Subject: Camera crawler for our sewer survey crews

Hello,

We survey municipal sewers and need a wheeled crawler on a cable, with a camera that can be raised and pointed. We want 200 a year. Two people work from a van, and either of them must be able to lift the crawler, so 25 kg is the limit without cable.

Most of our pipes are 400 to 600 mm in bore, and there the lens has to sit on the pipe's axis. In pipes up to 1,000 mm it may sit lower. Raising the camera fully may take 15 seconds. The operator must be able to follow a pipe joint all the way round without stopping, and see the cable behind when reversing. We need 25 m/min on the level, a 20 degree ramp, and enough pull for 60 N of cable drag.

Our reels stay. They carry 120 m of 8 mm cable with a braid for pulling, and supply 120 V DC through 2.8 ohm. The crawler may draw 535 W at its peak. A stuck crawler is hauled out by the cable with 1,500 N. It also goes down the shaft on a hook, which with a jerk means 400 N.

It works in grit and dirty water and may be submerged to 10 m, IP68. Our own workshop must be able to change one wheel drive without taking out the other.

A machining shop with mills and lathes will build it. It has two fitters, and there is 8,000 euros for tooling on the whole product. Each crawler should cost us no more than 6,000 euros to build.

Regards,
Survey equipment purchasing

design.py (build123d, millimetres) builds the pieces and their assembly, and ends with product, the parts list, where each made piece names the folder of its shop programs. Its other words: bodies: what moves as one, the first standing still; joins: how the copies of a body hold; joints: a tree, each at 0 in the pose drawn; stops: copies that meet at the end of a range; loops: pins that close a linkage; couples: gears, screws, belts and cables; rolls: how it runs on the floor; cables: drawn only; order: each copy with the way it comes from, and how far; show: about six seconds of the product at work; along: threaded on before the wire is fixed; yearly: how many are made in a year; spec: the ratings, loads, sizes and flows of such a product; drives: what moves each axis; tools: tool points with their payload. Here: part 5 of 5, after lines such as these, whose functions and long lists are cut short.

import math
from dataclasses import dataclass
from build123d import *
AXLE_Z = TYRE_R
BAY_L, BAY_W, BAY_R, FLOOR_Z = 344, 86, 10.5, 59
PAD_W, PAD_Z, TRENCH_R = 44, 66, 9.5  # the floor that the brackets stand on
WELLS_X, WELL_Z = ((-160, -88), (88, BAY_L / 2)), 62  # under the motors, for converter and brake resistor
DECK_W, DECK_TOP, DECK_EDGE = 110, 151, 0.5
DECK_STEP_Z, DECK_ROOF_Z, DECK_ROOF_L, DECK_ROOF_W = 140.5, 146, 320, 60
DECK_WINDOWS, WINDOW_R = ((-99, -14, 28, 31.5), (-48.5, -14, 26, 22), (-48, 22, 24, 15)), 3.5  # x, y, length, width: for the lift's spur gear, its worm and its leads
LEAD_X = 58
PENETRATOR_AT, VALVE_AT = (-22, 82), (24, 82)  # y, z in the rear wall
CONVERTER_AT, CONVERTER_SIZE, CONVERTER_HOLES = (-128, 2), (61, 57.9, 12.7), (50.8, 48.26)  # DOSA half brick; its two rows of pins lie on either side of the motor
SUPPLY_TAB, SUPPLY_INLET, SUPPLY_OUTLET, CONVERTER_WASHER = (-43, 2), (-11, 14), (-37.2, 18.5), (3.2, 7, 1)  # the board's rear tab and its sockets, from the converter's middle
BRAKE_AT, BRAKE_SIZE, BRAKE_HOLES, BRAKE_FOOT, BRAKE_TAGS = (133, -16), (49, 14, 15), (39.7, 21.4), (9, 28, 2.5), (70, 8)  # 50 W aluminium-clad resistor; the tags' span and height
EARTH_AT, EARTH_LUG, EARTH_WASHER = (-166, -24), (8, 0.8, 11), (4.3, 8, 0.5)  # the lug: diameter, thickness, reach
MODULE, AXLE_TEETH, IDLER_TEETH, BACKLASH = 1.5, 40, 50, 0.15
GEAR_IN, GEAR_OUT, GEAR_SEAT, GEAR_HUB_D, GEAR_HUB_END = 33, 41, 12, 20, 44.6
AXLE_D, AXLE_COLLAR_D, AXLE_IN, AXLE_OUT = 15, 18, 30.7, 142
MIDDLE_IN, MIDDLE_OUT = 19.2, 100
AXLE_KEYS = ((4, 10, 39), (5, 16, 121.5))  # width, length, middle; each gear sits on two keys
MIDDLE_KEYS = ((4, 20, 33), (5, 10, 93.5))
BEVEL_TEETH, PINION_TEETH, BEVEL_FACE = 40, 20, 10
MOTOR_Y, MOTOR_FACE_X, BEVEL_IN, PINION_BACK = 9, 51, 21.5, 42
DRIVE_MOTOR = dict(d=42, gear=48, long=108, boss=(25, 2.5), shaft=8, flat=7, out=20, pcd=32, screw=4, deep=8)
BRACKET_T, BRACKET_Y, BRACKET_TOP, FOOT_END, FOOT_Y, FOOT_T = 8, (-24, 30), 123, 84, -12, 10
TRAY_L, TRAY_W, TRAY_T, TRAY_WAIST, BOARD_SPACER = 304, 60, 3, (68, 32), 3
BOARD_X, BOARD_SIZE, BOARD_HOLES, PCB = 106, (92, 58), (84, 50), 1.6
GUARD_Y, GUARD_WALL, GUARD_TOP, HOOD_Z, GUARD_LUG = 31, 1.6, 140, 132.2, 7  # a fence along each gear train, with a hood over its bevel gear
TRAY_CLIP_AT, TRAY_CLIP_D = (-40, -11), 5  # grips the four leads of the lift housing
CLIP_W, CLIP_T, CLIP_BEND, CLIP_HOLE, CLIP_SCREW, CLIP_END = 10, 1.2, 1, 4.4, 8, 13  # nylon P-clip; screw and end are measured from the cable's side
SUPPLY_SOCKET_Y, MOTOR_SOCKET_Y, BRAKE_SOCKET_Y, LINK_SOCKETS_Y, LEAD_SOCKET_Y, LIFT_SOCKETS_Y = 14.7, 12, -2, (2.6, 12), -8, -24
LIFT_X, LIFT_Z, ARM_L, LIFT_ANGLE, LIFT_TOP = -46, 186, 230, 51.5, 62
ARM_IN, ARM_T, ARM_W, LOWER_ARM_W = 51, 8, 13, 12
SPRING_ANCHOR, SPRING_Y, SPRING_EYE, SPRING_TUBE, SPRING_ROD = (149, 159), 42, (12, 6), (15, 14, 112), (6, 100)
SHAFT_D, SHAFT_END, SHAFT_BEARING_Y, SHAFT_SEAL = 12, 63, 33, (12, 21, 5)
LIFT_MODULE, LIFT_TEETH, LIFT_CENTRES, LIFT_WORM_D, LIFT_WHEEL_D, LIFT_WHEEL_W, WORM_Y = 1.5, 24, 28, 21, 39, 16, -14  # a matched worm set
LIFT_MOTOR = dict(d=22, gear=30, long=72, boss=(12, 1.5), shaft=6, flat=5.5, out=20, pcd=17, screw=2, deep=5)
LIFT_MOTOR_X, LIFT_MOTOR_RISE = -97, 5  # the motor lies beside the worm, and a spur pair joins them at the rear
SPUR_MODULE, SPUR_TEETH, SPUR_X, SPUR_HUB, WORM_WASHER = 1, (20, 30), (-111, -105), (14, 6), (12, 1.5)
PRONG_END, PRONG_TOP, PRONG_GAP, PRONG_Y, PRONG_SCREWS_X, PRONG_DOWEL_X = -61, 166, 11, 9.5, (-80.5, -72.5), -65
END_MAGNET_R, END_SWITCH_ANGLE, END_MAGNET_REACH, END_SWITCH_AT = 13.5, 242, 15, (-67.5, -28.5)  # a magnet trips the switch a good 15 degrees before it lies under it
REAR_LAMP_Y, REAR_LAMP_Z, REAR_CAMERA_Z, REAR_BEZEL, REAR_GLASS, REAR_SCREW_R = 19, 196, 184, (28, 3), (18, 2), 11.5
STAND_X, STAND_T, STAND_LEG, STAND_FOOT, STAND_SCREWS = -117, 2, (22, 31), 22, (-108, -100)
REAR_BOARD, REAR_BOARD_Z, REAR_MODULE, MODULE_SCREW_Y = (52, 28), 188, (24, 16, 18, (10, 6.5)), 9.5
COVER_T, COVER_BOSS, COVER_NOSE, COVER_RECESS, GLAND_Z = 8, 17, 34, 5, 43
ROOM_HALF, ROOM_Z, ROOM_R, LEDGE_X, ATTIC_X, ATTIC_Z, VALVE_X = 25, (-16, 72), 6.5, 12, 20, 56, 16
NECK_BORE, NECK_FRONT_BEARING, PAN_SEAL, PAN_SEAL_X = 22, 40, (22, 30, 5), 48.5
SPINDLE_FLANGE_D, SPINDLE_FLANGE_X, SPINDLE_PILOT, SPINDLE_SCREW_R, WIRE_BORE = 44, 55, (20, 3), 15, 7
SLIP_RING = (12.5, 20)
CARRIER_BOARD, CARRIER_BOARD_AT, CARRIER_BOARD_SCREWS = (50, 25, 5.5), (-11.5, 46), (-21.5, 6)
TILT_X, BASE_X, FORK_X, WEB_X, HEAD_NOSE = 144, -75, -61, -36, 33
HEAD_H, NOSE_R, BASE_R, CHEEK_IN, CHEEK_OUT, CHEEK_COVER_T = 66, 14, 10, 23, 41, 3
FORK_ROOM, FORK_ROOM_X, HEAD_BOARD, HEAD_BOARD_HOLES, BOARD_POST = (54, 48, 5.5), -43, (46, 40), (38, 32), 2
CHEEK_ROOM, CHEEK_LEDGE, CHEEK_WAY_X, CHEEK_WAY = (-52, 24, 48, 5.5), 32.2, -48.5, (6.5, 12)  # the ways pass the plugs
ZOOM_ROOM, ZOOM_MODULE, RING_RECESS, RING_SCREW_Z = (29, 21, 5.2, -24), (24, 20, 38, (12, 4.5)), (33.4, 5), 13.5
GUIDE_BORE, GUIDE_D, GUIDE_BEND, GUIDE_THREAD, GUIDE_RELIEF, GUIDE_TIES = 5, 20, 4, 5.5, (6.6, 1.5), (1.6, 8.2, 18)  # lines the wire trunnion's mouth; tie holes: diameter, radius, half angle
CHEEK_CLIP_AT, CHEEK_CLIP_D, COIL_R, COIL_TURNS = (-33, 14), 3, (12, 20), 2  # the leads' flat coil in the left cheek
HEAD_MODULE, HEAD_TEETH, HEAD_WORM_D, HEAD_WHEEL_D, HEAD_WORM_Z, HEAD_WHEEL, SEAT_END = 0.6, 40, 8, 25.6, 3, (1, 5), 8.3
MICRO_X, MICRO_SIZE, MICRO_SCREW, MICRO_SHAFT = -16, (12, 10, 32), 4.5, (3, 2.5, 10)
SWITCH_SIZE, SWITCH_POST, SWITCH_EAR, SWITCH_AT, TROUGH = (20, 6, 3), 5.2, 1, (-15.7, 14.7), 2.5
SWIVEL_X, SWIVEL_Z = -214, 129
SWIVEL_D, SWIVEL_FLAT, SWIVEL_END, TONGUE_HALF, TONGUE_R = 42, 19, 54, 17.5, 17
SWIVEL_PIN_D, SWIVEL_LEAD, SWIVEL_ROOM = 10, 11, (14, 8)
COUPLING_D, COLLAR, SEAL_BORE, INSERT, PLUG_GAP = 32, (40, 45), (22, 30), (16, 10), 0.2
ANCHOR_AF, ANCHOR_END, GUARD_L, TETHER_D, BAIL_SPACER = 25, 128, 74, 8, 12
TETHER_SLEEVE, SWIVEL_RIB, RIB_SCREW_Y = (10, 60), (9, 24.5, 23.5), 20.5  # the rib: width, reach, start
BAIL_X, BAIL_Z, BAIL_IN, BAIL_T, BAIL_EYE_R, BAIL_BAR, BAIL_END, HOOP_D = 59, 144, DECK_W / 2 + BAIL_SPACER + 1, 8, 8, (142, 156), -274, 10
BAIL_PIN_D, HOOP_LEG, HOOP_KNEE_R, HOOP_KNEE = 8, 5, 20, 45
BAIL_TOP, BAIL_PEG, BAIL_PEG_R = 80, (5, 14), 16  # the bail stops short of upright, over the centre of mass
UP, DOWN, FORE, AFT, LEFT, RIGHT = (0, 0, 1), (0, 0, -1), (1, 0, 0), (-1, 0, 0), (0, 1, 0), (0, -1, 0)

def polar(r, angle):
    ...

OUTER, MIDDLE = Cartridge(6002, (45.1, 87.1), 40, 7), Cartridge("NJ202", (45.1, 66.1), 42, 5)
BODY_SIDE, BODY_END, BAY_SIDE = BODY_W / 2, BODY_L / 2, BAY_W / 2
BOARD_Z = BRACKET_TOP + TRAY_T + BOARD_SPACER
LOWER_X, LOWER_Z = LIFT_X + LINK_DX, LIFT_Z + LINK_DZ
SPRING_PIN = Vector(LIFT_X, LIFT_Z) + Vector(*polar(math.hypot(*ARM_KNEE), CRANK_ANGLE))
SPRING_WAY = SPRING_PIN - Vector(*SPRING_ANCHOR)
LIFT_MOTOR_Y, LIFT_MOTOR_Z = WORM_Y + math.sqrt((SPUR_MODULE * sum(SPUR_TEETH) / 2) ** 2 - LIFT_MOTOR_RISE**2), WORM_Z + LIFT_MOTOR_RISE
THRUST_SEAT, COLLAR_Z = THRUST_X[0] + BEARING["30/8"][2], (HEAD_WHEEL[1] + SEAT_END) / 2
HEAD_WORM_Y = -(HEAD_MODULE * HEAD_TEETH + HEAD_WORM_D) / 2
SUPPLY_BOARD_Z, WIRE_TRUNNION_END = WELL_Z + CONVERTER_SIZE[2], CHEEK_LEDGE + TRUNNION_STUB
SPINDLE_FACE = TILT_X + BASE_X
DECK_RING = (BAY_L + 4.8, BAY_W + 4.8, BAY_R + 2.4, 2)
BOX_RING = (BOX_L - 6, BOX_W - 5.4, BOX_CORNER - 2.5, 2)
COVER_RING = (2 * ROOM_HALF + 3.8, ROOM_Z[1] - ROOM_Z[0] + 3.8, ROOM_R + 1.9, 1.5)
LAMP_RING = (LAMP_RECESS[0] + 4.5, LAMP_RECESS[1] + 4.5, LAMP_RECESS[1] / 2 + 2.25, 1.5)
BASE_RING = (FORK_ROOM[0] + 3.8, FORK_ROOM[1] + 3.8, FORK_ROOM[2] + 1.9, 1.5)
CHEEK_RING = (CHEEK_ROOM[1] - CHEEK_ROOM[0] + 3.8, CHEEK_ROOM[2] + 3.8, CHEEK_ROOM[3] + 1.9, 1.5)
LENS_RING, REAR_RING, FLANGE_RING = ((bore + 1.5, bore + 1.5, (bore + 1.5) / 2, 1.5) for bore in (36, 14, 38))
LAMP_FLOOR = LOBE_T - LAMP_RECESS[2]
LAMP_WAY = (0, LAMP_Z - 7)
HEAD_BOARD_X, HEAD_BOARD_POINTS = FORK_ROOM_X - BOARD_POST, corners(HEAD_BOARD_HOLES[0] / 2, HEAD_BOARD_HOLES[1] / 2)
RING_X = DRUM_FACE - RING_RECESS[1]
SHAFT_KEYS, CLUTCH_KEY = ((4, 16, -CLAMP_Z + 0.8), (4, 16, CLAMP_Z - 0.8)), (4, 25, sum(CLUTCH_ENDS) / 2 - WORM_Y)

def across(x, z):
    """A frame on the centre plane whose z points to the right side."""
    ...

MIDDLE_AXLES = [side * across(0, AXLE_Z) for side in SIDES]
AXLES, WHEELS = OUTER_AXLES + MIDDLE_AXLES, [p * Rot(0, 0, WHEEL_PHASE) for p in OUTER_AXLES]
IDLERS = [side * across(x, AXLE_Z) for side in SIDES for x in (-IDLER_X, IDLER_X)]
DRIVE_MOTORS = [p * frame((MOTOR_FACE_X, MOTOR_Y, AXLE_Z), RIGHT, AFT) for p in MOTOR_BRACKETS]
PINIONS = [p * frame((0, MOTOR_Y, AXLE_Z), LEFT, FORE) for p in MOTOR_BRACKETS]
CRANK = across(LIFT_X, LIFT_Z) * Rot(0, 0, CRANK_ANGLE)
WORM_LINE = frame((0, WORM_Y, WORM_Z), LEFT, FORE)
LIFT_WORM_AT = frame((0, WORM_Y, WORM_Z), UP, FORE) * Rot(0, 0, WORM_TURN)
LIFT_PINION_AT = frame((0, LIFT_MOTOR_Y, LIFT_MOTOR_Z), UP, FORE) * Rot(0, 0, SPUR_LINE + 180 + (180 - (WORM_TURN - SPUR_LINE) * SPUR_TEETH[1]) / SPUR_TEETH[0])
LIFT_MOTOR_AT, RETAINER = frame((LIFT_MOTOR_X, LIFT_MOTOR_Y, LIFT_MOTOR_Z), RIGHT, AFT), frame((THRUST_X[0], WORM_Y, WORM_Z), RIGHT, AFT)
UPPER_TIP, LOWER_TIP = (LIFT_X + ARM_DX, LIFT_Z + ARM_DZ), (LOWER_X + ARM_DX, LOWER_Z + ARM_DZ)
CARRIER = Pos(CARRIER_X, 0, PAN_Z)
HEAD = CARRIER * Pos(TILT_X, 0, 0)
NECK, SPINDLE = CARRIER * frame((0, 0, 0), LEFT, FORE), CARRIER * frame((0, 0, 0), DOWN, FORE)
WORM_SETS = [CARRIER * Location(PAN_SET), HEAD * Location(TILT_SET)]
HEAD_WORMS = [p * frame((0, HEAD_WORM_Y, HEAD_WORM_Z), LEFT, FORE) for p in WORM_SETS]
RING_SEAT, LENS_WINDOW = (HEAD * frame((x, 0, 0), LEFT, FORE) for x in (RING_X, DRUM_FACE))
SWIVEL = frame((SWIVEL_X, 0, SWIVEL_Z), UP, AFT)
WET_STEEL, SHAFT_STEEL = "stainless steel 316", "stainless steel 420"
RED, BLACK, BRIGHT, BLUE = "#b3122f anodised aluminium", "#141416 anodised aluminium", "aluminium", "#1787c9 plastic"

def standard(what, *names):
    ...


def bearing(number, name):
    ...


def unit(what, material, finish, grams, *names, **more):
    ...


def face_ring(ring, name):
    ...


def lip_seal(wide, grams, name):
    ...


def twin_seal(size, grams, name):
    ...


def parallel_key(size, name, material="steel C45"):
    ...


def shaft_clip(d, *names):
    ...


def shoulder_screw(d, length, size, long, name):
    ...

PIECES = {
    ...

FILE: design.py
    **shoulder_screw(SWIVEL_PIN_D, 10, 8, 8, "Swivel screw"), **shoulder_screw(BAIL_PIN_D, 10, 6, 20, "Bail screw"),
    **bearing(6002, "Axle"), **bearing(6001, "Idler"), **bearing(6801, "Lift"), **bearing(6802, "Rear pan"), **bearing(6803, "Front pan"), **bearing(6801, "Tilt"),
    **lip_seal(OUTER.seal, 5.5, "Axle seal"), **lip_seal(MIDDLE.seal, 4, "Middle seal"),
    **twin_seal(SHAFT_SEAL, 2.5, "Lift seal"), **twin_seal(PAN_SEAL, 3.4, "Pan seal"),
    **unit("X-ring AS568-112, 12.37 x 2.62, NBR 80, for rotary shafts, 10 bar each way", "rubber NBR", "black rubber", 0.3, "Tilt seal"),
    **standard("ORING 39x2", "Middle O-ring"), **standard("ORING 37x2", "Housing O-ring", "Neck O-ring"), **standard("ORING 23x2", "Nut O-ring"), **standard("ORING 19x2", "Plug O-ring"),
    **standard("ORING 17x2", "Anchor O-ring"), **standard("ORING 11x2", "Idler O-ring"), **standard("ORING 8x1.5", "Trunnion O-ring"),
    **face_ring(DECK_RING, "Deck O-ring"), **face_ring(BOX_RING, "Lift housing O-ring"), **face_ring(REAR_RING, "Rear window O-ring"),
    **face_ring(COVER_RING, "Carrier O-ring"), **face_ring(LAMP_RING, "Lamp O-ring"), **face_ring(FLANGE_RING, "Flange O-ring"),
    **face_ring(BASE_RING, "Fork O-ring"), **face_ring(CHEEK_RING, "Cheek O-ring"), **face_ring(LENS_RING, "Lens O-ring"),
    **parallel_key(AXLE_KEYS[0], "Gear key"), **parallel_key(AXLE_KEYS[1], "Wheel key", WET_STEEL), **parallel_key(MIDDLE_KEYS[0], "Bevel gear key"),
    **parallel_key(MIDDLE_KEYS[1], "Middle wheel key", WET_STEEL), **parallel_key(SHAFT_KEYS[0], "Lift key", WET_STEEL), **parallel_key(CLUTCH_KEY, "Clutch key"),
    **shaft_clip(12, "Gear circlip", "Idler circlip", "Trunnion circlip"), **shaft_clip(15, "Spindle circlip"), **shaft_clip(22, "Clutch circlip"),
    **standard("MAGNET 3x2", "End magnet"), **standard("MAGNET 2x3", "Home magnet"),
    **standard("ISO2338 4x16", "Pilot block dowel"), **standard("ISO2338 3x8", "Lift housing dowel"), **standard("ISO2338 3x10", "Block dowel"), **standard("ISO2338 2x14", "Plug dowel"),
    **standard("ISO2338 4x12", "Bail stop dowel"), **standard("ISO2338 5x14", "Bail peg"),
    **standard("ISO4762 M1.6x4", "Head motor screw"), **standard("ISO4762 M2x5", "Head board screw", "Carrier board screw"),
    **standard("ISO4762 M2x6", "Rear bezel screw", "Lamp board screw", "Zoom camera screw", "Ring lamp screw"),
    **standard("ISO4762 M2x8", "Lift motor screw", "Rear camera screw"), **standard("ISO4762 M2x10", "Switch screw", "Steady screw"), **standard("ISO4762 M2.5x10", "Motor mount screw"),
    **standard("ISO4762 M2.5x4", "Tilt stop screw"), **standard("ISO4762 M3x6", "Camera bracket screw", "Rib screw", "Brake resistor screw"), **standard("ISO4762 M3x8", "Tray screw", "Board screw"),
    **standard("ISO4762 M3x10", "Carrier screw"), **standard("ISO4762 M3x12", "Flange screw"), **standard("ISO4762 M3x16", "Head base screw"), **standard("ISO4762 M3x20", "Lift steady screw"),
    **standard("ISO4762 M4x6", "Earth screw"), **standard("ISO4762 M4x10", "Nose screw", "Worm screw"), **standard("ISO4762 M4x12", "Housing screw"), **standard("ISO4762 M4x14", "Drive motor screw"),
    **standard("ISO4762 M4x16", "Motor bracket screw", "Pilot block screw", "Lift housing screw"), **standard("ISO4762 M4x20", "Deck screw", "Block screw"),
    **standard("ISO4762 M5x14", "Clevis screw"), **standard("ISO4762 M5x16", "Crank clamp screw"), **standard("ISO4762 M5x25", "Carrier bolt"), **standard("ISO4762 M8x20", "Wheel screw"),
    **standard("ISO7380 M2.5x8", "Lamp bezel screw", "Cheek screw", "Bearing retainer screw"), **standard("ISO7380 M3x20", "Converter screw"),
    **standard("ISO7380 M4x6", "Vent screw", "Clip screw"), **standard("ISO7380 M6x12", "Middle wheel screw"),
    **standard("ISO10642 M2.5x10", "Lens bezel screw"), **standard("ISO10642 M3x8", "Middle disc screw"), **standard("ISO10642 M3x10", "Neck screw"),
    **standard("ISO10642 M4x10", "Side bracket screw"), **standard("ISO10642 M4x12", "Hub disc screw", "Arm screw"),
    **standard("ISO4026 M2x3", "Head worm set screw"), **standard("ISO4026 M2x5", "Collar set screw"), **standard("ISO4026 M3x4", "Lift pinion set screw"),
    **standard("ISO4026 M4x5", "Clutch hub set screw"), **standard("ISO4026 M4x6", "Pinion set screw")}


# ---------------------------------------------------------------- product: bodies, joins and joints
def nth(n, *pieces):
    return [f"{piece}-{n}" for piece in pieces]


def batch(piece, count, n=1):
    """The nth batch of count copies."""
    return [f"{piece}-{(n - 1) * count + k + 1}" for k in range(count)]


def rings(name, n):
    return nth(n, f"{name} bearing inner ring", f"{name} bearing outer ring")


def axle_bearings(n):
    """The rings of the nth axle's inner and outer bearing."""
    return [rings("Axle", 2 * n - 1), rings("Axle", 2 * n)] if n <= 4 else [rings("Roller", n - 4), rings("Axle", n + 4)]


def axle_seals(n):
    return batch("Axle seal", 2, n) if n <= 4 else batch("Middle seal", 2, n - 4)


def joined(kind, host, *copies):
    return [[copy, host, kind] for copy in copies]


def spot(place, *local):
    return [round(v, 3) for v in (place * Pos(*local) if local else place).position]


def hinge(name, on, at, axis, moves=None, **more):
    return {"name": name, "type": "hinge", "on": on, "moves": moves or name, "at": at, "axis": list(axis), **more}


def gearing(follows, drive, ratio, follower, driver):
    return {"follows": follows, "drive": drive, "ratio": ratio, "between": [follower, driver]}


HANDS, CORNERS = ("right", "left"), ("right rear", "right front", "left front", "left rear")
SHAFTS, HOUSINGS = batch("Axle", 4) + batch("Middle axle", 2), batch("Axle housing", 4) + batch("Middle housing", 2)
CLUTCH = ("Head wheel", "Clutch ring", "Home collar", "Home magnet", "Collar set screw")
BODIES, JOINS, JOINTS, COUPLES, LOOPS = {"chassis": ["Body-1"]}, [], [], [], []

# Every screw goes in with medium threadlocker, and the six wheel screws have a locking patch; neither is listed as a join
# Tyres are bonded to their hubs, and held by the discs as well; panes are bedded in their bezels with silicone.
# Gears, worms and the gap between the two seals of each axle are packed with grease
# Body and head are filled with dry gas to 0.2 bar. Each shaft has one lip that faces the water and one that faces the gas, and each room a pressure sensor

for n, shaft in enumerate(SHAFTS, 1):
    turning, standing = zip(*axle_bearings(n))
    JOINS += joined("press", shaft, *turning) + joined("press", HOUSINGS[n - 1], *standing, *axle_seals(n))

for n, hand in enumerate(HANDS, 1):
    BODIES[f"{hand} middle wheel"] = [
        *nth(n, "Middle axle", "Bevel gear", "Middle wheel key", "Middle hub", "Middle tyre", "Middle disc", "Middle wheel screw"), *batch("Bevel gear key", 2, n), *batch("Middle disc screw", 4, n),
        *nth(n + 4, "Axle gear", "Gear circlip", "Grit shield"), *(ring for ring, _ in axle_bearings(n + 4))]
    BODIES[f"{hand} pinion"] = nth(n, "Drive motor shaft", "Bevel pinion", "Pinion set screw", "Pinion pilot")
    JOINS += joined("press", f"Bevel pinion-{n}", f"Pinion pilot-{n}") + joined("press", "Pilot block-1", *nth(n, "Pilot bearing", "Pilot block dowel"))
    JOINS += joined("glue", f"Middle hub-{n}", f"Middle tyre-{n}") + joined("press", f"Motor bracket-{n}", *batch("Motor bracket dowel", 2, n))
    JOINTS += [hinge(f"{hand} middle wheel", "chassis", spot(MIDDLE_AXLES[n - 1], 0, 0, BODY_SIDE), LEFT), hinge(f"{hand} pinion", "chassis", spot(DRIVE_MOTORS[n - 1]), FORE)]
    COUPLES += [gearing(f"{hand} pinion", f"{hand} middle wheel", -BEVEL_TEETH / PINION_TEETH, f"Bevel pinion-{n}", f"Bevel gear-{n}")]

for n, corner in enumerate(CORNERS, 1):
    side = (n + 1) // 2
    BODIES[f"{corner} wheel"] = [
        *nth(n, "Axle", "Axle gear", "Gear circlip", "Grit shield", "Wheel key", "Wheel hub", "Tyre", "Hub disc", "Wheel screw"),
        *batch("Gear key", 2, n), *batch("Hub disc screw", 4, n), *batch("Axle bearing inner ring", 2, n)]
    BODIES[f"{corner} idler"] = nth(n, "Idler gear", "Idler bearing outer ring")
    JOINS += joined("glue", f"Wheel hub-{n}", f"Tyre-{n}") + joined("press", f"Idler pin-{n}", "Body-1") + joined("press", f"Idler gear-{n}", f"Idler bearing outer ring-{n}")
    JOINTS += [hinge(f"{corner} idler", "chassis", spot(IDLERS[n - 1], 0, 0, GEAR_IN), LEFT), hinge(f"{corner} wheel", "chassis", spot(WHEELS[n - 1], 0, 0, BODY_SIDE), LEFT)]
    wheel, middle = (f"{corner} wheel", f"Axle gear-{n}"), (f"{HANDS[side - 1]} middle wheel", f"Axle gear-{side + 4}")
    (before, before_gear), (after, after_gear) = (wheel, middle) if "rear" in corner else (middle, wheel)  # each train is counted from its rear wheel
    COUPLES += [
        gearing(f"{corner} idler", before, -AXLE_TEETH / IDLER_TEETH, f"Idler gear-{n}", before_gear),
        gearing(after, f"{corner} idler", -IDLER_TEETH / AXLE_TEETH, after_gear, f"Idler gear-{n}")]

BODIES |= {
    "upper arms": [
        *nth(1, "Lift shaft", "Clutch key", "Clutch hub", "Clutch hub set screw", "Lift clutch ring", "Lift wheel", "Clutch circlip", "Right crank", "Left crank"),
        *batch("Lift key", 2), *batch("Arm screw", 4), *batch("Pivot bush", 4, 3),
        *(c for n in (1, 2) for c in nth(n, "End magnet", "Lift bearing inner ring", "Thrust washer", "Crank clamp screw", "Upper arm", "Spring pin screw", "Spring spacer"))],
    "lift worm": nth(1, "Worm shaft", "Lift worm", "Worm pin", "Worm bearing inner ring", "Lift gear", "Worm washer", "Worm screw"),
    "lift pinion": nth(1, "Lift motor shaft", "Lift pinion", "Lift pinion set screw"),
    "carrier": [
        *nth(1, "Carrier", "Carrier cover", "Carrier O-ring", "Head desiccant", "Carrier board", "Lamp board", "Lamp O-ring", "Lamp window", "Lamp bezel", "Neck", "Neck O-ring", "Pan seal", "Head motor", "Motor mount", "Worm steady"),
        *nth(2, "Gland", "Fill valve", "Hall switch", "Switch screw"), *batch("Carrier bolt", 3), *batch("Carrier screw", 5), *batch("Carrier board screw", 2), *batch("Lamp board screw", 2), *batch("Lamp bezel screw", 6),
        *batch("Neck screw", 3), *nth(1, "Rear pan bearing outer ring", "Front pan bearing outer ring"), *batch("Head motor screw", 2), *batch("Motor mount screw", 2), *batch("Steady screw", 2), *batch("Pivot screw", 6)[2:]],
    "pan worm": nth(1, "Head motor shaft", "Head worm", "Head worm journal", "Head worm set screw"),

    "head": [
        *nth(1, "Spindle", "Spindle circlip", "Slip ring", *CLUTCH, "Head base", "Flange O-ring", "Fork", "Fork O-ring", "Vent seal", "Vent screw", "Tilt stop screw", "Head board"),
        *nth(1, "Rear pan bearing inner ring", "Front pan bearing inner ring", "Cheek clip"),
        *nth(2, "Head motor", "Motor mount", "Worm steady", "Clip screw"), *nth(3, "Hall switch", "Switch screw"), *batch("Head motor screw", 2, 2), *batch("Motor mount screw", 2, 2), *batch("Steady screw", 2, 2),
        *(c for piece in ("Cheek cover", "Cheek O-ring", "Tilt bearing outer ring", "Tilt seal") for c in batch(piece, 2)),
        *batch("Flange screw", 4), *batch("Head base screw", 4), *batch("Head board screw", 4), *batch("Cheek screw", 16)],
    "tilt worm": nth(2, "Head motor shaft", "Head worm", "Head worm journal", "Head worm set screw"),
    "drum": [
        *nth(1, "Drum", "Drive trunnion", "Wire trunnion", "Trunnion circlip", "Wire guide", "Zoom camera", "Ring lamp board", "Lens O-ring", "Lens hood", "Lens window", "Lens bezel"), *batch("Light pipe", 4),
        *nth(2, *CLUTCH), *batch("Trunnion O-ring", 2), *batch("Tilt bearing inner ring", 2), *batch("Zoom camera screw", 2), *batch("Ring lamp screw", 2), *batch("Lens bezel screw", 4)],
    "swivel": [
        *nth(1, "Swivel", "Socket insert", "Pin insert", "Plug shell", "Plug dowel", "Plug O-ring", "Nut O-ring", "Anchor O-ring", "Coupling nut", "Anchor nut", "Potting", "Tether guard", "Tether sleeve"),
        "Penetrator-2", *batch("Swivel screw", 2), *batch("Rib screw", 2)],
    "bail": ["Hoop-1", *batch("Bail bar", 2), *batch("Bail peg", 2)]}
LIFT_RANGE = [-LIFT_ANGLE, LIFT_TOP - LIFT_ANGLE]
JOINTS += [
    hinge("lift", "chassis", spot(CRANK), RIGHT, "upper arms", range=LIFT_RANGE),
    hinge("lift worm", "chassis", spot(WORM_LINE, 0, 0, THRUST_SEAT), FORE),
    hinge("lift pinion", "chassis", spot(LIFT_MOTOR_AT), FORE),
    hinge("carrier", "upper arms", spot(across(*UPPER_TIP)), LEFT, range=LIFT_RANGE),
    hinge("pan", "carrier", spot(NECK, 0, 0, NECK_FRONT_BEARING), FORE, "head"),
    hinge("pan worm", "carrier", spot(HEAD_WORMS[0], 0, 0, MICRO_X), DOWN),
    hinge("tilt", "head", spot(HEAD), RIGHT, "drum", range=[-135, 135]),  # just beyond, the lens bezel meets the stop screw
    hinge("tilt worm", "head", spot(HEAD_WORMS[1], 0, 0, MICRO_X), FORE),
    hinge("bail", "chassis", spot(across(BAIL_X, BAIL_Z)), LEFT, range=[0, BAIL_TOP], holds_by="hand"),  # let go, it falls back onto the plug
    hinge("swivel", "chassis", spot(SWIVEL), LEFT, range=[0, 90], after={"bail": BAIL_TOP}, holds_by="load")]  # the tether swings it
COUPLES += [
    gearing("lift worm", "lift", -LIFT_TEETH, "Lift worm-1", "Lift wheel-1"),
    gearing("lift pinion", "lift worm", -SPUR_TEETH[1] / SPUR_TEETH[0], "Lift pinion-1", "Lift gear-1"),
    gearing("pan worm", "pan", HEAD_TEETH, "Head worm-1", "Head wheel-1"),
    gearing("tilt worm", "tilt", -HEAD_TEETH, "Head worm-2", "Head wheel-2")]

for n, (hand, s) in enumerate(zip(HANDS, (-1, 1)), 1):
    arm, tube, rod, y = f"{hand} lower arm", f"{hand} spring tube", f"{hand} spring rod", s * (ARM_IN + ARM_T / 2)
    pin, anchor = [SPRING_PIN.X, s * SPRING_Y, SPRING_PIN.Y], [SPRING_ANCHOR[0], s * SPRING_Y, SPRING_ANCHOR[1]]
    BODIES |= {arm: [f"Lower arm-{n}", *batch("Pivot bush", 2, n), *batch("Pivot bush", 2, n + 2)], tube: [f"Gas spring tube-{n}"], rod: nth(n, "Gas spring rod", "Gas spring end")}
    JOINTS += [
        hinge(arm, "chassis", [LOWER_X, y, LOWER_Z], RIGHT, range=LIFT_RANGE), hinge(tube, "chassis", anchor, RIGHT, range=[-1, 9]),
        {"name": rod, "type": "slide", "on": tube, "moves": rod, "at": pin, "axis": [SPRING_WAY.X / SPRING_WAY.length, 0, SPRING_WAY.Y / SPRING_WAY.length], "range": [-64, 16]}]
    LOOPS += [{"between": [arm, "carrier"], "at": [LOWER_TIP[0], y, LOWER_TIP[1]], "axis": list(LEFT)}, {"between": [rod, "upper arms"], "at": pin, "axis": list(LEFT)}]
    JOINS += [
        *joined("press", f"Lower arm-{n}", *BODIES[arm][1:]), *joined("press", f"Upper arm-{n}", *batch("Pivot bush", 2, n + 4)),
        *joined("press", "Lift housing-1", *nth(n, "Lift bearing outer ring", "Lift seal")), *joined("press", "Lift shaft-1", f"Lift bearing inner ring-{n}"),
        *joined("clamp", "Lift shaft-1", f"{hand.title()} crank-1"), *joined("press", "Deck-1", *nth(n, "Lift housing dowel", "Block dowel", "Bail stop dowel")),
        *joined("glue", "Clutch hub-1", f"End magnet-{n}"), *joined("glue", f"Home collar-{n}", f"Home magnet-{n}"), *joined("glue", "Lift housing-1", f"Rear lamp lens-{n}"),
        *joined("press", f"Head worm-{n}", f"Head worm journal-{n}"),
        *joined("press", "Fork-1", f"Tilt bearing outer ring-{n}"), *joined("press", ("Drive trunnion-1", "Wire trunnion-1")[n - 1], "Drum-1", f"Tilt bearing inner ring-{n}"),
        *joined("press", f"Clutch ring-{n}", f"Head wheel-{n}", ("Spindle-1", "Drive trunnion-1")[n - 1]),  # a slip clutch, fast up to 2 N m
        *joined("weld", "Hoop-1", f"Bail bar-{n}"), *joined("press", f"Bail bar-{n}", f"Bail peg-{n}")]
JOINS += [
    *joined("press", "Lift clutch ring-1", "Lift wheel-1", "Clutch hub-1"),  # a slip clutch, fast up to 18 N m
    *joined("glue", "Board tray-1", "Gap pad-1"), *joined("glue", "Tether guard-1", "Tether sleeve-1"),
    *joined("press", "Thrust block-1", "Worm bearing outer ring-1"), *joined("press", "Worm shaft-1", "Worm bearing inner ring-1"), *joined("press", "Worm pin-1", "Worm shaft-1", "Lift worm-1"),
    *joined("press", "Neck-1", *nth(1, "Rear pan bearing outer ring", "Front pan bearing outer ring", "Pan seal")),
    *joined("press", "Spindle-1", *nth(1, "Rear pan bearing inner ring", "Front pan bearing inner ring")), *joined("solder", "Supply board-1", "Converter-1"), *joined("solder", "Drive board-1", *batch("Motor relay", 2)),
    *joined("glue", "Body-1", "Body desiccant-1"), *joined("glue", "Deck-1", "Rating plate-1"), *joined("glue", "Carrier-1", "Head desiccant-1"), *joined("glue", "Spindle-1", "Slip ring-1"),
    *joined("glue", "Rear bezel-1", "Rear window-1"), *joined("glue", "Lamp bezel-1", "Lamp window-1"), *joined("glue", "Lens bezel-1", "Lens window-1", *batch("Light pipe", 4)),
    *joined("glue", "Swivel-1", "Pin insert-1"), *joined("glue", "Plug shell-1", "Socket insert-1"), *joined("glue", "Anchor nut-1", "Potting-1"), *joined("press", "Plug shell-1", "Plug dowel-1")]


# ---------------------------------------------------------------- product: order of assembly
def facing(place, *way):
    """The direction of a way given in a place's frame; its z if left out."""
    return [round(v, 4) for v in (place * Pos(*(way or UP))).position - place.position]


def put(copies, way=None, travel=30, path=None):
    step = {"put": [copies] if isinstance(copies, str) else copies}
    return step | ({"path": path} if path else {"from": list(way), "travel": travel} if way else {})


def group(name, first, *steps):
    return {"group": name, "steps": [put(first), *steps]}


def slid_in(copy, place, travel):
    """Lowered into the body and pushed outward onto its shaft."""
    return put(copy, path=[facing(place, 0, 0, -travel), [0, 0, 90]])


def axle_steps(n):
    place, outer_axle = (WHEELS + MIDDLE_AXLES)[n - 1], n <= 4
    outward, inward, keyway = facing(place), facing(place, *DOWN), facing(place, *FORE)
    gear_keys, wheel_key = (batch("Gear key", 2, n), f"Wheel key-{n}") if outer_axle else (batch("Bevel gear key", 2, n - 4), f"Middle wheel key-{n - 4}")
    end, o_ring = (AXLE_IN, f"Housing O-ring-{n}") if outer_axle else (MIDDLE_IN, f"Middle O-ring-{n - 4}")
    return [
        group(f"axle {n}", SHAFTS[n - 1], put(axle_bearings(n)[0], inward, 40), put(axle_bearings(n)[1], outward, 80), put(HOUSINGS[n - 1], outward, 105),
              *(put(seal, outward, 65) for seal in axle_seals(n)), put(f"Grit shield-{n}", outward, 40), put(o_ring, inward, 40),
              put([gear_keys[0], wheel_key], keyway, 10), put(gear_keys[1], facing(place, *AFT), 10)),
        put(f"@axle {n}", outward, 45), put(batch("Housing screw", 4, n), outward, 20), slid_in(f"Axle gear-{n}", place, GEAR_HUB_END - end + 0.3),
        *([slid_in(f"Gear circlip-{n}", place, 4)] if outer_axle else [])]


def idler_steps(n):
    place = IDLERS[n - 1]
    return [
        group(f"idler pin {n}", f"Idler pin-{n}", put(f"Idler O-ring-{n}", facing(place, *DOWN), 30)), put(f"@idler pin {n}", facing(place), 35),
        group(f"idler {n}", f"Idler gear-{n}", put(rings("Idler", n), facing(place, *DOWN), 12)),
        put(f"@idler {n}", path=[facing(place, 0, 0, AXLE_IN - GEAR_OUT - 0.3), [0, 0, 5.5], facing(place, *DOWN), [0, 0, 90]]),
        slid_in(f"Idler circlip-{n}", place, 4)]


def motor_steps(n):
    ahead = facing(DRIVE_MOTORS[n - 1])
    return [
        group(f"drive {n}", f"Motor bracket-{n}", put(nth(n, "Drive motor", "Drive motor shaft"), facing(DRIVE_MOTORS[n - 1], *DOWN), 30), put(batch("Drive motor screw", 4, n), ahead, 20),
              group(f"pinion {n}", f"Bevel pinion-{n}", put(f"Pinion pilot-{n}", ahead, 12)), put(f"@pinion {n}", ahead, 20), put(f"Pinion set screw-{n}", UP, 12)),
        put(f"@drive {n}", path=[facing(DRIVE_MOTORS[n - 1], 0, 0, -11.5), [0, 0, 80]]), put(batch("Motor bracket dowel", 2, n), UP, 70), put(batch("Motor bracket screw", 3, n), UP, 70)]


def head_wheel_steps(n):
    outward = facing(WORM_SETS[n - 1])
    return [group(f"head wheel {n}", f"Head wheel-{n}", put(f"Clutch ring-{n}", outward, 6)), put(f"@head wheel {n}", outward, 15)]


def worm_set_steps(n):
    place = WORM_SETS[n - 1]
    outward, ahead = facing(place), facing(place, *FORE)
    return [
        group(f"home collar {n}", f"Home collar-{n}", put(f"Home magnet-{n}", facing(place, *LEFT), 5)), put(f"@home collar {n}", outward, 15), put(f"Collar set screw-{n}", facing(place, *AFT), 8),
        group(f"worm set {n}", f"Motor mount-{n}", put(nth(n, "Head motor", "Head motor shaft"), facing(place, *AFT), 15), put(batch("Head motor screw", 2, n), ahead, 10),
              group(f"head worm {n}", f"Head worm-{n}", put(f"Head worm journal-{n}", ahead, 8)), put(f"@head worm {n}", ahead, 10),
              put(f"Head worm set screw-{n}", outward, 8), put(f"Worm steady-{n}", ahead, 8)),
        put(f"@worm set {n}", path=[facing(place, 0, -1.5, 0), facing(place, 0, 0, 20)]), put(batch("Motor mount screw", 2, n) + batch("Steady screw", 2, n), outward, 20),
        put(f"Hall switch-{n + 1}", outward, 15), put(f"Switch screw-{n + 1}", outward, 20)]


def window_steps(name, ring, count, way):
    return [
        put(ring, way, 10), group(f"{name} bezel", f"{name} bezel-1", put(f"{name} window-1", [-v for v in way], 10)), put(f"@{name} bezel", way, 15), put(batch(f"{name} bezel screw", count), way, 15)]


def each_side(steps):
    return [step for n, (outward, inward) in enumerate(((RIGHT, LEFT), (LEFT, RIGHT)), 1) for step in steps(n, outward, inward)]


def wheel_steps(n):
    outward = facing(WHEELS[n - 1])
    return [
        group(f"wheel {n}", f"Wheel hub-{n}", put(f"Tyre-{n}", outward, 35), put(f"Hub disc-{n}", outward, 35), put(batch("Hub disc screw", 4, n), outward, 15)),
        put(f"@wheel {n}", outward, 60), put(f"Wheel screw-{n}", outward, 45)]


LIFT_DRIVE = group(
    "lift drive", "Thrust block-1", put(rings("Worm", 1), AFT, 15), put("Bearing retainer-1", AFT, 10), put(batch("Bearing retainer screw", 3), AFT, 12),
    group("lift worm", "Worm shaft-1", put("Lift worm-1", FORE, 36), put("Worm pin-1", facing(LIFT_WORM_AT, *FORE), 18)), put("@lift worm", FORE, 55),
    put(nth(1, "Lift motor", "Lift motor shaft"), FORE, 60), put(batch("Lift motor screw", 4), AFT, 12), put("Lift gear-1", AFT, 15), put("Worm washer-1", AFT, 10), put("Worm screw-1", AFT, 15),
    put("Lift pinion-1", AFT, 15), put("Lift pinion set screw-1", facing(LIFT_PINION_AT, *LEFT), 10), put("Lift steady-1", FORE, 12))
LIFT_CLUTCH_GROUP = group(
    "lift clutch", "Clutch hub-1", put(batch("End magnet", 2), RIGHT, 5), group("lift wheel", "Lift wheel-1", put("Lift clutch ring-1", LEFT, 16)), put("@lift wheel", LEFT, 28),
    put("Clutch circlip-1", LEFT, 12))
LIFT_HOUSING = group(
    "lift housing", "Lift housing-1", put(batch("Rear lamp lens", 2), AFT, 10), *window_steps("Rear", "Rear window O-ring-1", 4, AFT),
    LIFT_CLUTCH_GROUP, put("@lift clutch", DOWN, 60),
    group("lift shaft", "Lift shaft-1", put("Clutch key-1", facing(CRANK, *FORE), 8)), put("@lift shaft", LEFT, 110), put("Clutch hub set screw-1", facing(CRANK, *AFT), 15),
    *each_side(lambda n, outward, _: [put(rings("Lift", n), outward), put(f"Lift seal-{n}", outward)]), put("Lift housing O-ring-1", DOWN, 10))
DECK = group(
    "deck", "Deck-1", put(batch("Block dowel", 2), UP, 10), LIFT_DRIVE, put("@lift drive", UP, 35), put(batch("Block screw", 4) + batch("Lift steady screw", 2), UP),
    put("Hall switch-1", UP, 10), put("Switch screw-1", UP, 15),
    group("rear camera", "Camera bracket-1", put("Rear camera-1", FORE, 15), put("Rear lamp board-1", AFT, 15), put(batch("Rear camera screw", 2), AFT, 15)),
    put("@rear camera", UP), put(batch("Camera bracket screw", 2), UP, 50), put(batch("Lift housing dowel", 2), UP, 10),
    LIFT_HOUSING, put("@lift housing", UP, 60), put(batch("Lift housing screw", 6), DOWN), put(["Gland-1", "Rating plate-1"], UP, 15))
CAMERA = group(
    "drum", "Drum-1", group("zoom camera", "Ring lamp board-1", put("Zoom camera-1", AFT, 10), put(batch("Zoom camera screw", 2), FORE, 10)), put("@zoom camera", FORE, 50),
    put(batch("Ring lamp screw", 2), FORE, 15), put(["Lens hood-1", "Lens O-ring-1"], FORE, 10), group("lens bezel", "Lens bezel-1", put(["Lens window-1", *batch("Light pipe", 4)], FORE, 10)),
    put("@lens bezel", FORE, 15), put(batch("Lens bezel screw", 4), FORE, 15), *each_side(lambda n, outward, _: [put(f"Trunnion O-ring-{n}", outward, 10)]))
# A tube from the rear backs the front bearing's inner ring as the neck goes on; the rear bearing is then pressed on both its rings at once
SPINDLE_GROUP = group(
    "spindle", "Spindle-1", group("neck", "Neck-1", put(rings("Front pan", 1), FORE, 15), put("Pan seal-1", FORE, 10), put("Neck O-ring-1", AFT, 10)), put("@neck", AFT, 55),
    put(rings("Rear pan", 1), AFT, 20), put("Spindle circlip-1", AFT, 15))
# The trunnions go into the drum while the fork's bores are still open for the anvil; each bearing is then pressed on both its rings at once
FORK = group(
    "head", "Fork-1", put("Tilt stop screw-1", FORE, 80), CAMERA, put("@drum", FORE, 70), put("Drive trunnion-1", RIGHT), put("Wire trunnion-1", LEFT),
    *each_side(lambda n, outward, _: [put(f"Tilt seal-{n}", outward), put(rings("Tilt", n), outward)]),
    put("Trunnion circlip-1", LEFT, 15), put(["Wire guide-1", "Cheek clip-1"], LEFT, 15), put("Clip screw-2", LEFT, 15), *head_wheel_steps(2), *worm_set_steps(2),
    put("Head board-1", AFT), put(batch("Head board screw", 4), AFT),
    *each_side(lambda n, outward, _: [put(f"Cheek O-ring-{n}", outward, 10), put(f"Cheek cover-{n}", outward, 10), put(batch("Cheek screw", 8, n), outward, 15)]),
    put("Fork O-ring-1", AFT, 10), put("Vent seal-1", UP, 10), put("Vent screw-1", UP, 10))
# The pan wheel is pressed on while the spindle's bare flange stands on the anvil. The pan worm follows the fork, so the head still turns freely
# and brings each of its base screws under the carrier's chin, in line with the driver
CARRIER_GROUP = group(
    "carrier", "Carrier-1", put("Lamp board-1", FORE, 15), put(batch("Lamp board screw", 2), FORE, 15), *window_steps("Lamp", "Lamp O-ring-1", 6, FORE),
    SPINDLE_GROUP, put("@spindle", FORE, 30), put(batch("Neck screw", 3), AFT), *head_wheel_steps(1),
    group("head base", "Head base-1", put("Flange O-ring-1", AFT, 10)), put("@head base", FORE, 15), put(batch("Flange screw", 4), FORE, 25), put("Slip ring-1", FORE, 40),
    FORK, put("@head", FORE, 15), put(batch("Head base screw", 4), AFT, 25), *worm_set_steps(1),
    put("Head desiccant-1", AFT, 25), put("Carrier board-1", AFT, 15), put(batch("Carrier board screw", 2), AFT, 20),
    put("Carrier O-ring-1", AFT, 10), put("Carrier cover-1", AFT, 15), put(batch("Carrier bolt", 3) + batch("Carrier screw", 5), AFT, 45),
    put("Gland-2", AFT), put("Fill valve-2", UP, 15))
PLUG = group(
    "plug", "Plug shell-1", put("Plug O-ring-1", FORE, 15), put("Plug dowel-1", FORE, 20), put("Nut O-ring-1", AFT, 30), put("Coupling nut-1", AFT, 60), put("Anchor O-ring-1", AFT, 15),
    group("anchor", "Anchor nut-1", put("Tether guard-1", AFT, 15), put("Tether sleeve-1", AFT, 15), put("Potting-1") | {"in_place": "poured"}), put("@anchor", AFT, 20), put("Socket insert-1", FORE, 15))
ORDER = [
    put("Body-1"), *(step for n in range(1, 7) for step in axle_steps(n)), *(step for n in range(1, 5) for step in idler_steps(n)),
    *(step for n, place in enumerate(MIDDLE_AXLES, 1) for step in (slid_in(f"Bevel gear-{n}", place, GEAR_IN - MIDDLE_IN + 0.3), slid_in(f"Gear circlip-{n + 4}", place, 4))),
    *(put(f"Earth {piece}-1", UP, 80) for piece in ("lock washer", "lug", "screw")), group("supply", "Converter-1", put("Supply board-1", UP, 10)), put("@supply", path=[[0, 0, 5], [0, -CONVERTER_AT[1], 0], [0, 0, 75]]),
    put(batch("Converter washer", 4), UP, 80), put(batch("Converter screw", 4), UP, 80), put(["Brake resistor-1", "Body desiccant-1"], UP, 80), put(batch("Brake resistor screw", 2), UP, 80),
    group("pilot block", "Pilot block-1", *(put(f"Pilot bearing-{n}", facing(place), 12) for n, place in enumerate(PINIONS, 1)), put(batch("Pilot block dowel", 2), DOWN, 12)),
    put("@pilot block", UP, 80), put(batch("Pilot block screw", 4), UP, 80), *motor_steps(1), *motor_steps(2),
    put(["Penetrator-1", "Fill valve-1"], AFT, 20), put("Board tray-1", UP), put(batch("Tray screw", 4), UP),
    put([*batch("Gear guard", 2), "Gap pad-1", "Tray clip-1"], UP, 20), put("Clip screw-1", UP, 15), group("drive board", "Drive board-1", put(batch("Motor relay", 2), UP, 15)), put("@drive board", UP), put("Control board-1", UP), put(batch("Board screw", 8), UP),
    put("Deck O-ring-1", UP, 10), DECK, put("@deck", UP), put(batch("Deck screw", 16) + batch("Nose screw", 4), UP), put(["Right bracket-1", "Left bracket-1"], UP), put(batch("Side bracket screw", 6), UP),
    *each_side(lambda n, outward, inward: [
        put(f"Thrust washer-{n}", outward), put(f"Lift key-{3 - n}", facing(CRANK, *FORE), 8),
        group(f"upper arm {n}", f"Upper arm-{n}", put(f"Pivot bush-{2 * n + 7}", inward, 8), put(f"Pivot bush-{2 * n + 8}", outward, 8),
              put(f"{HANDS[n - 1].title()} crank-1", outward, 25), put(batch("Arm screw", 2, n), outward, 15)),
        put(f"@upper arm {n}", outward), put(f"Crank clamp screw-{n}", facing(CRANK, *LEFT), 25),
        group(f"lower arm {n}", f"Lower arm-{n}", put([f"Pivot bush-{2 * n + k}" for k in (-1, 3)], inward, 8), put([f"Pivot bush-{2 * n + k}" for k in (0, 4)], outward, 8)),
        put(f"@lower arm {n}", outward), put(f"Pivot screw-{n}", outward), put(nth(n, "Gas spring tube", "Gas spring rod", "Gas spring end"), UP, 240),
        put(f"Spring anchor screw-{n}", outward), put(f"Spring spacer-{n}", UP, 20), put(f"Spring pin screw-{n}", inward)]),
    CARRIER_GROUP, put("@carrier", FORE, 80), *each_side(lambda n, outward, _: [put([f"Pivot screw-{n + 2}", f"Pivot screw-{n + 4}"], outward)]),
    put("Clevis-1", AFT), put(batch("Clevis screw", 4), AFT, 50), group("socket", "Swivel-1", put("Penetrator-2", DOWN, 15), put(batch("Rib screw", 2), FORE, 10), put("Pin insert-1", AFT, 40)), put("@socket", AFT, 45),
    *each_side(lambda n, outward, _: [put(f"Swivel screw-{n}", outward)]), PLUG, put("@plug", AFT, 35),
    *each_side(lambda n, outward, _: [put(f"Bail stop dowel-{n}", outward, 10), put(f"Bail stop-{n}", outward, 10)]),
    group("bail", "Hoop-1", put(batch("Bail bar", 2), FORE, 10), *each_side(lambda n, outward, _: [put(f"Bail peg-{n}", outward, 20)])), put("@bail", UP, 30),
    *each_side(lambda n, outward, inward: [
        put(f"Bail screw-{n}", outward, 40),
        group(f"middle wheel {n}", f"Middle hub-{n}", put(f"Middle tyre-{n}", inward, 20), put(f"Middle disc-{n}", outward, 10), put(batch("Middle disc screw", 4, n), outward, 10)),
        put(f"@middle wheel {n}", outward), put(f"Middle wheel screw-{n}", outward)]),
    *(step for n in range(1, 5) for step in wheel_steps(n))]


# ---------------------------------------------------------------- product: cables
def cable(d, *stops, finish="black plastic"):
    """Each stop: body, point in that body's frame, direction."""
    frames = {"carrier": CARRIER, "head": HEAD, "drum": HEAD}
    return {"d": d, "finish": finish, "through": [[body, spot(frames.get(body, Location()), *point), list(way)] for body, point, way in stops]}


def within(body, d, *stops, **more):
    return cable(d, *((body, *stop) for stop in stops), **more)


# Rails:
#   120 V, 6 A   reel, floating: tether, three contacts a pole, socket lead, supply board (fuse, surge diodes, capacitors, bleeder), converter. The reel cuts it at its emergency stop, at a plug that is undone (interlock contact)
#                and at a leak to the body, which the tether's screen bonds to the reel's insulation monitor.
#                120 m of tether with 3 x 0.5 mm2 a pole are 2.8 ohm: at the peak, 535 W, 5.1 A flow and 106 V arrive; 300 m bring the rated 290 W at 100 V
#   24 V, 21 A   converter on the supply board: drive board, through two 13 A contacts a pole, and on through the board link to the control board.
#                The converter can't sink: over 26.5 V a comparator on the drive board switches the brake resistor in, 150 W at once and 50 W for good on the body's floor;
#                a stop frees 3 J and the rotors, a 20 degree fall 22 W, a 100 N pull of the reel 32 W. The controller reads the rail and both signs of the motors' current
#   12 V, 2.2 A  TPS5430 on the control board: lamps, cameras, pan and tilt drivers, through lift lead and slip ring;
#                a second one on the drive board: gate drivers
#   3.3 V, 0.1 A AMS1117 on drive, control and head board: controller on the RS-485 bus, encoders and Hall switches
# Loads:
#   drive motors with encoders, 4.5 A rated; limit 9 A each                two synchronous MOSFET bridges with shunts on the drive board, one motor cable each; across each motor the rest contact of a relay, which opens before the bridge drives
#   lift motor with encoder, limit 0.64 A, and its Hall switch             DRV8871 and inputs on the control board, through the deck's window
#   pan motor with encoder, limit 0.4 A, and its Hall switch               DRV8871 and inputs on the control board, lift lead, carrier board
#   tilt motor with encoder, limit 0.4 A, and its Hall switch              DRV8871 and inputs on the head board, through the right cheek
#   carrier lamp, 0.8 A, and rear lamp                                     MOSFETs on the control board; ring lamp: MOSFET on the head board
#   cameras                                                                each with its own video return; switch and balanced line driver on the control board, video pair of the tether
#   RS-485 bus                                                             drive, control and head board, each with a TVS array at every socket of the pair
#   pressure sensors                                                       one on the control board for the body, one on the head board for carrier and head
#   The worms lock lift, pan and tilt, so these have no brake; the controller's watchdog stops all motors 0.5 s after the last command and drops the motor relays.
# The lift lead ends in a JST GH plug at each end, which passes the gland's hole end on. The leads from the lift housing lie in a loop on the tray, between the gear guards,
# so they are clipped and plugged with the deck 100 above the body. The drum's two leads lie in a flat coil, which winds and unwinds with the tilt
WIRE_Z, LOFT_Z, GAP_X = BOARD_Z + 5, DECK_ROOF_Z - 4, BAY_L / 2 - 6
MOTOR_END, BOARD_IN, BOARD_OUT = MOTOR_FACE_X + DRIVE_MOTOR["long"], BOARD_X - BOARD_SIZE[0] / 2, BOARD_X + BOARD_SIZE[0] / 2
INLET, PLUG_Z, TAG_Z = ((-BODY_END + 10, *PENETRATOR_AT), FORE), SUPPLY_BOARD_Z + PCB + 10, WELL_Z + BRAKE_TAGS[1]
SUPPLY_IN, SUPPLY_OUT = ((CONVERTER_AT[0] + x, CONVERTER_AT[1] + y, PLUG_Z) for x, y in (SUPPLY_INLET, SUPPLY_OUTLET))
CARRIER_INLET, CHEEK_Y = ((-COVER_BOSS + 6, 0, GLAND_Z), FORE), (CHEEK_LEDGE + CHEEK_OUT) / 2
TETHER_LOOP = [((-570, 4, 120), (-1, 0.15, -0.25)), ((-660, 95, 50), (0, 1, -0.7)), ((-500, 195, 4), (1, 0.45, 0)), ((-300, 248, 4), FORE), ((330, 212, 4), FORE), ((790, 264, 4), (1, 0.15, 0))]
OUTLET = ((SWIVEL_X - SWIVEL_LEAD, 0, SWIVEL_Z - TONGUE_R + 10), DOWN)
SOCKET_LOOP = [((-244, 24, 79), (-0.3, 1, -0.15)), ((-226, 48, 78), FORE), ((-208, 22, 80), (-0.1, -1, 0))]  # slack for the upright swivel
LEAD_BOW = ("right lower arm", (26, -36, 292), UP)


def lift_housing_lead(d, lane, socket_x, *start):
    """From its part down through the deck, round the service loop, through the clip and back to its socket on the control board."""
    x, y = DECK_WINDOWS[2][0] + 3 * lane - 6, DECK_WINDOWS[2][1] + 3
    z, bend, back = HOOD_Z + GUARD_WALL + 1.2 + 1.2 * lane, 22 + 3 * lane, LIFT_SOCKETS_Y + 1.5 * lane - 2
    u, v = polar(1.3, 225 - 90 * lane)
    clip_y, clip_z = TRAY_CLIP_AT[1] + u, BRACKET_TOP + TRAY_T + CLIP_T + TRAY_CLIP_D / 2 + v
    return within(
        "chassis", d, *start, ((x, y, DECK_TOP), DOWN), ((x + 12, 20 - lane, z + 1), FORE), ((bend - 12, 15 + lane, z), FORE), ((bend, 1, z - 2), RIGHT), ((bend - 14, clip_y, clip_z), AFT),
        *(((TRAY_CLIP_AT[0] + s * CLIP_W / 2, clip_y, clip_z), AFT) for s in (1, -1)), ((-BOARD_IN - 2, back + 6, WIRE_Z + 3), (-1, -0.5, 0.3)),
        ((socket_x + 8, back, WIRE_Z + 5), AFT), ((socket_x, LIFT_SOCKETS_Y, WIRE_Z), DOWN))


def drum_lead(s, *end):
    """From the head board through the cheek's clip, round the coil, over the wire guide's rim and through the trunnion; s: which of the two."""
    (clip_x, clip_z), (inner, outer), steps = CHEEK_CLIP_AT, COIL_R, 4 * COIL_TURNS - 1
    y, top, side = CHEEK_LEDGE + CLIP_T + CHEEK_CLIP_D / 2 + 0.75 * s, WIRE_TRUNNION_END + GUIDE_BEND + 0.8, 0.8 * s
    turns = [(polar(outer - (outer - inner) * k / steps, 90 - 90 * k), polar(1, -90 * k)) for k in range(steps + 1)]
    coil = [("drum" if k == steps else "head", (x, y + 0.8, z), (round(u), 0, round(w))) for k, ((x, z), (u, w)) in enumerate(turns)]
    return cable(
        1.5, ("head", (CHEEK_WAY_X, HEAD_BOARD[0] / 2, s), LEFT), ("head", (CHEEK_WAY_X, CHEEK_LEDGE - 2, s), LEFT), ("head", (CHEEK_WAY_X + 2, y, 7), (0.3, 0, 1)),
        *(("head", (clip_x + way * CLIP_W / 2, y, clip_z), FORE) for way in (-1, 1)), *coil,
        ("drum", (-inner / 2, top, -inner - side), (1, 0, 0.1)), ("drum", (side, top, -GUIDE_BORE / 2 - GUIDE_BEND), UP), ("drum", (side, WIRE_TRUNNION_END, -1.2), RIGHT), *end)


def on_carrier_board(x, y):
    return (LEDGE_X - PCB - 4, CARRIER_BOARD_AT[0] + y, CARRIER_BOARD_AT[1] + x)


CABLES = [
    cable(TETHER_D, ("swivel", (SWIVEL_X - SEAL_BORE[1] - PLUG_GAP - INSERT[1], 0, SWIVEL_Z), AFT), ("swivel", (SWIVEL_X - ANCHOR_END - GUARD_L - TETHER_SLEEVE[1], 0, SWIVEL_Z), AFT),
          *(("chassis", *stop) for stop in TETHER_LOOP), finish=BLUE),  # tether
    within("swivel", 2, ((SWIVEL_X - SEAL_BORE[1] + INSERT[1], 0, SWIVEL_Z), FORE), OUTLET),  # socket cores
    cable(6, ("swivel", *OUTLET), ("swivel", (SWIVEL_X - SWIVEL_LEAD, 0, SWIVEL_Z - TONGUE_R - 6), DOWN),
          *(("chassis", *stop) for stop in (*SOCKET_LOOP, ((-BODY_END - 6, *PENETRATOR_AT), FORE), INLET)), finish=BLUE),  # socket lead
    within("chassis", 3, INLET, ((-GAP_X, -8, 85), LEFT), ((2 - GAP_X, 11, 95), (0.6, 1, 0.6)), ((SUPPLY_IN[0] - 10, SUPPLY_IN[1], PLUG_Z + 18), FORE), (SUPPLY_IN, DOWN)),  # 120 V
    within("chassis", 1.5, INLET, ((EARTH_AT[0], -5, PAD_Z + 8), DOWN), ((EARTH_AT[0], EARTH_AT[1] + EARTH_LUG[2], PAD_Z + 2.2), RIGHT), finish="green plastic"),  # earth
    within("chassis", 2, INLET, ((-GAP_X, PENETRATOR_AT[0], 110), UP), ((-BOARD_OUT, -15, WIRE_Z), FORE)),  # RS-485 and video
    within("chassis", 4, (SUPPLY_OUT, UP), ((-GAP_X, 18, 118), UP), ((4 - BOARD_OUT, 10, LOFT_Z), FORE), ((0, 10, LOFT_Z + 1), FORE), ((BOARD_IN, SUPPLY_SOCKET_Y, WIRE_Z), FORE)),  # 24 V
    within("chassis", 3.5, ((-MOTOR_END, -MOTOR_Y, AXLE_Z), AFT), ((-GAP_X - 2, -MOTOR_Y, 118), UP), ((4 - BOARD_OUT, 5, LOFT_Z), FORE), ((0, 5, LOFT_Z + 1), FORE), ((BOARD_IN, -MOTOR_SOCKET_Y, WIRE_Z), FORE)),  # right motor
    within("chassis", 3.5, ((MOTOR_END, MOTOR_Y, AXLE_Z), FORE), ((GAP_X + 2, MOTOR_Y, 118), UP), ((BOARD_OUT, MOTOR_SOCKET_Y, WIRE_Z), AFT)),  # left motor
    *(within("chassis", 2, ((BOARD_OUT, BRAKE_SOCKET_Y, WIRE_Z + s), FORE), ((GAP_X + s, -8, 118), DOWN), *tag) for s, tag in (
        (1.5, [((BRAKE_AT[0] + BRAKE_TAGS[0] / 2 - 1, BRAKE_AT[1], TAG_Z), DOWN)]),
        (-1.5, [((150, -25, 86), AFT), ((108, -24, 84), AFT), ((BRAKE_AT[0] - BRAKE_TAGS[0] / 2 + 1, BRAKE_AT[1], TAG_Z), DOWN)]))),  # brake resistor
    within("chassis", 3, ((-BOARD_IN, LINK_SOCKETS_Y[1], WIRE_Z), FORE), ((BOARD_IN, LINK_SOCKETS_Y[0], WIRE_Z), FORE)),  # board link
    lift_housing_lead(2, 3, -101, ((LIFT_MOTOR_X + LIFT_MOTOR["long"] - 5, LIFT_MOTOR_Y + LIFT_MOTOR["d"] / 2 - 1, LIFT_MOTOR_Z), LEFT), ((-38, 26, 161), (-1, 0, -1))),  # lift motor
    lift_housing_lead(1.5, 2, -79.5, ((END_SWITCH_AT[0] + 3, END_SWITCH_AT[1], PRONG_TOP + SWITCH_POST + SWITCH_SIZE[2]), UP), ((-74, -22, 180), (-0.5, 1, 0)), ((-74, 16, 179), LEFT), ((-56, 28, 168), (1, 0, -1))),  # lift switch
    lift_housing_lead(2, 1, -89.5, ((STAND_X + STAND_T + REAR_MODULE[2], 6, REAR_CAMERA_Z), FORE), ((-80, 25, 176), (1, 0.3, -0.7)), ((-60, 25, 162), (1, 0, -0.5))),  # rear camera
    lift_housing_lead(1.5, 0, -112, ((STAND_X - PCB - 1.5, 18, REAR_BOARD_Z - REAR_BOARD[1] / 2 + 1), DOWN), ((-118, 19.5, 170.5), FORE), ((-112, 24.5, 168), (1, 0.3, -0.3)), ((-66, 27, 157), FORE)),  # rear lamp

    within("chassis", 3.5, ((-BOARD_IN - 5, LEAD_SOCKET_Y, WIRE_Z), FORE), ((TRAY_CLIP_AT[0], -5, WIRE_Z + 2), FORE), ((0, -4, WIRE_Z - 4), FORE), ((40, -4, WIRE_Z - 4), FORE), ((LEAD_X, 0, DECK_TOP - 6), UP)),  # cores of the lift lead
    cable(TETHER_D, ("chassis", (LEAD_X, 0, DECK_TOP - 6), UP), ("chassis", (LEAD_X, 0, DECK_TOP + 22), UP), LEAD_BOW,
          ("carrier", (-COVER_BOSS - 22, 0, GLAND_Z), FORE), ("carrier", *CARRIER_INLET), finish=BLUE),  # lift lead
    within("carrier", 3.5, CARRIER_INLET, ((-3, 0, GLAND_Z), FORE), (on_carrier_board(-0.5, 3), FORE)),  # lift lead to the carrier board
    within("carrier", 1.5, (on_carrier_board(14, 7), AFT), ((3, 1, LAMP_WAY[1] - 5), LEFT), ((LEDGE_X - 1, 4, LAMP_WAY[1] - 2), FORE), ((ATTIC_X - 1, *LAMP_WAY), FORE), ((LAMP_FLOOR + 1, *LAMP_WAY), FORE)),  # carrier lamp
    within("carrier", 1.5, (on_carrier_board(14, -4), AFT), ((0.5, -6, 56), LEFT), ((1, 8, 50), LEFT), ((LEDGE_X - HEAD_WORM_Z - MICRO_SIZE[1] / 2, -HEAD_WORM_Y, GLAND_Z - 0.5), FORE)),  # pan motor
    within("carrier", 1.5, (on_carrier_board(-15, -6), AFT), ((1, -16, 22), DOWN), ((LEDGE_X - SWITCH_POST - SWITCH_SIZE[2], -SWITCH_AT[1], -SWITCH_AT[0] - 4), FORE)),  # pan switch
    within("carrier", 2, (on_carrier_board(-8, 3), AFT), ((-2.5, -4, 28), DOWN), ((-2.5, 0, 9), DOWN), ((6, 0, 0), FORE), ((SPINDLE_FACE + SPINDLE_PILOT[1] - SLIP_RING[1] - 4, 0, 0), FORE)),  # to the slip ring
    within("head", 2.5, ((BASE_X + SPINDLE_PILOT[1] + 1.5, 0, 0), FORE), ((HEAD_BOARD_X - PCB - 4, 0, 0), FORE)),  # from the slip ring
    within("head", 1.5, ((CHEEK_WAY_X, -HEAD_BOARD[0] / 2, -1), RIGHT), ((CHEEK_WAY_X, -31, -1), RIGHT), ((CHEEK_WAY_X + 3, -CHEEK_Y, HEAD_WORM_Y + 4), DOWN)),  # tilt motor
    within("head", 1.5, ((CHEEK_WAY_X, -HEAD_BOARD[0] / 2, 1), RIGHT), ((CHEEK_WAY_X, -31, 1), RIGHT), ((-38, -CHEEK_Y, 8), (1, 0, 1)), ((SWITCH_AT[0] - 3, -CHEEK_LEDGE - SWITCH_POST - 0.5, SWITCH_AT[1]), FORE)),  # tilt switch
    drum_lead(-1, ("drum", (-0.8, ZOOM_MODULE[0] / 2, -1), RIGHT)),  # zoom camera
    drum_lead(1, ("drum", (0.8, 19, 0), RIGHT), ("drum", (7, 13.3, 1), FORE), ("drum", (RING_X + 1, 14, 0), FORE))]  # ring lamp

product = {
    "name": "Sewer inspection crawler with lift and pan-tilt camera",
    "yearly": 200,
    "pieces": PIECES,
    "bodies": BODIES,
    "joins": JOINS,
    "joints": JOINTS,
    "stops": [
        {"joint": "swivel", "at": 0, "between": ["Swivel-1", "Clevis-1"]},
        {"joint": "bail", "at": 0, "between": ["Hoop-1", "Anchor nut-1"]},
        {"joint": "bail", "at": BAIL_TOP, "between": ["Bail peg-1", "Bail stop-1"]}],
    "loops": LOOPS,
    "couples": COUPLES,
    "rolls": {"along": list(FORE), "wheels": [[f"{corner} wheel", f"Tyre-{n}"] for n, corner in enumerate(CORNERS, 1) if "rear" in corner]},
    "drives": [
        # each motor turns the middle axle, which is geared 1:1 to both ends; its torque for the whole side is named at the rear wheel
        *({"joint": f"{hand} rear wheel", "by": nth(n, "Drive motor", "Drive motor shaft"), "rated": 10, "peak": 20, "speed": 306} for n, hand in enumerate(HANDS, 1)),
        {"joint": "lift", "by": nth(1, "Lift motor", "Lift motor shaft"), "rated": 10, "peak": 16, "speed": 6},
        *({"joint": joint, "by": nth(n, "Head motor", "Head motor shaft"), "rated": 0.6, "peak": 1.5, "speed": 24} for n, joint in enumerate(("pan", "tilt"), 1))],
    "tools": [{"on": "Drum-1", "at": spot(LENS_WINDOW), "payload_kg": 0}],  # the camera itself is the payload
    "cables": CABLES,
    "order": ORDER,
    "show": [
        {"move": {"lift": -LIFT_ANGLE}, "seconds": 1},
        {"light": True, "move": {"roll": 350}, "seconds": 1.5},
        {"move": {"lift": 0}, "seconds": 1.2},
        {"move": {"tilt": 90}, "seconds": 0.7},
        {"move": {"pan": 360}, "seconds": 1.5},
        {"move": {"tilt": -45}, "seconds": 0.7}],
    "spec": {
        "grams": 18000,
        "volts": 120, "watts": 535, "ip": 68,
        "loads": [
            {"on": "Anchor nut-1", "newtons": 1500, "way": list(AFT)},  # a stuck crawler is hauled out by its tether
            {"on": "Hoop-1", "newtons": 400, "way": list(AFT)},  # it hangs by the bail, with a jerk
            {"in": "Body-1", "bar": 1}]}}  # 10 m of water, from outside
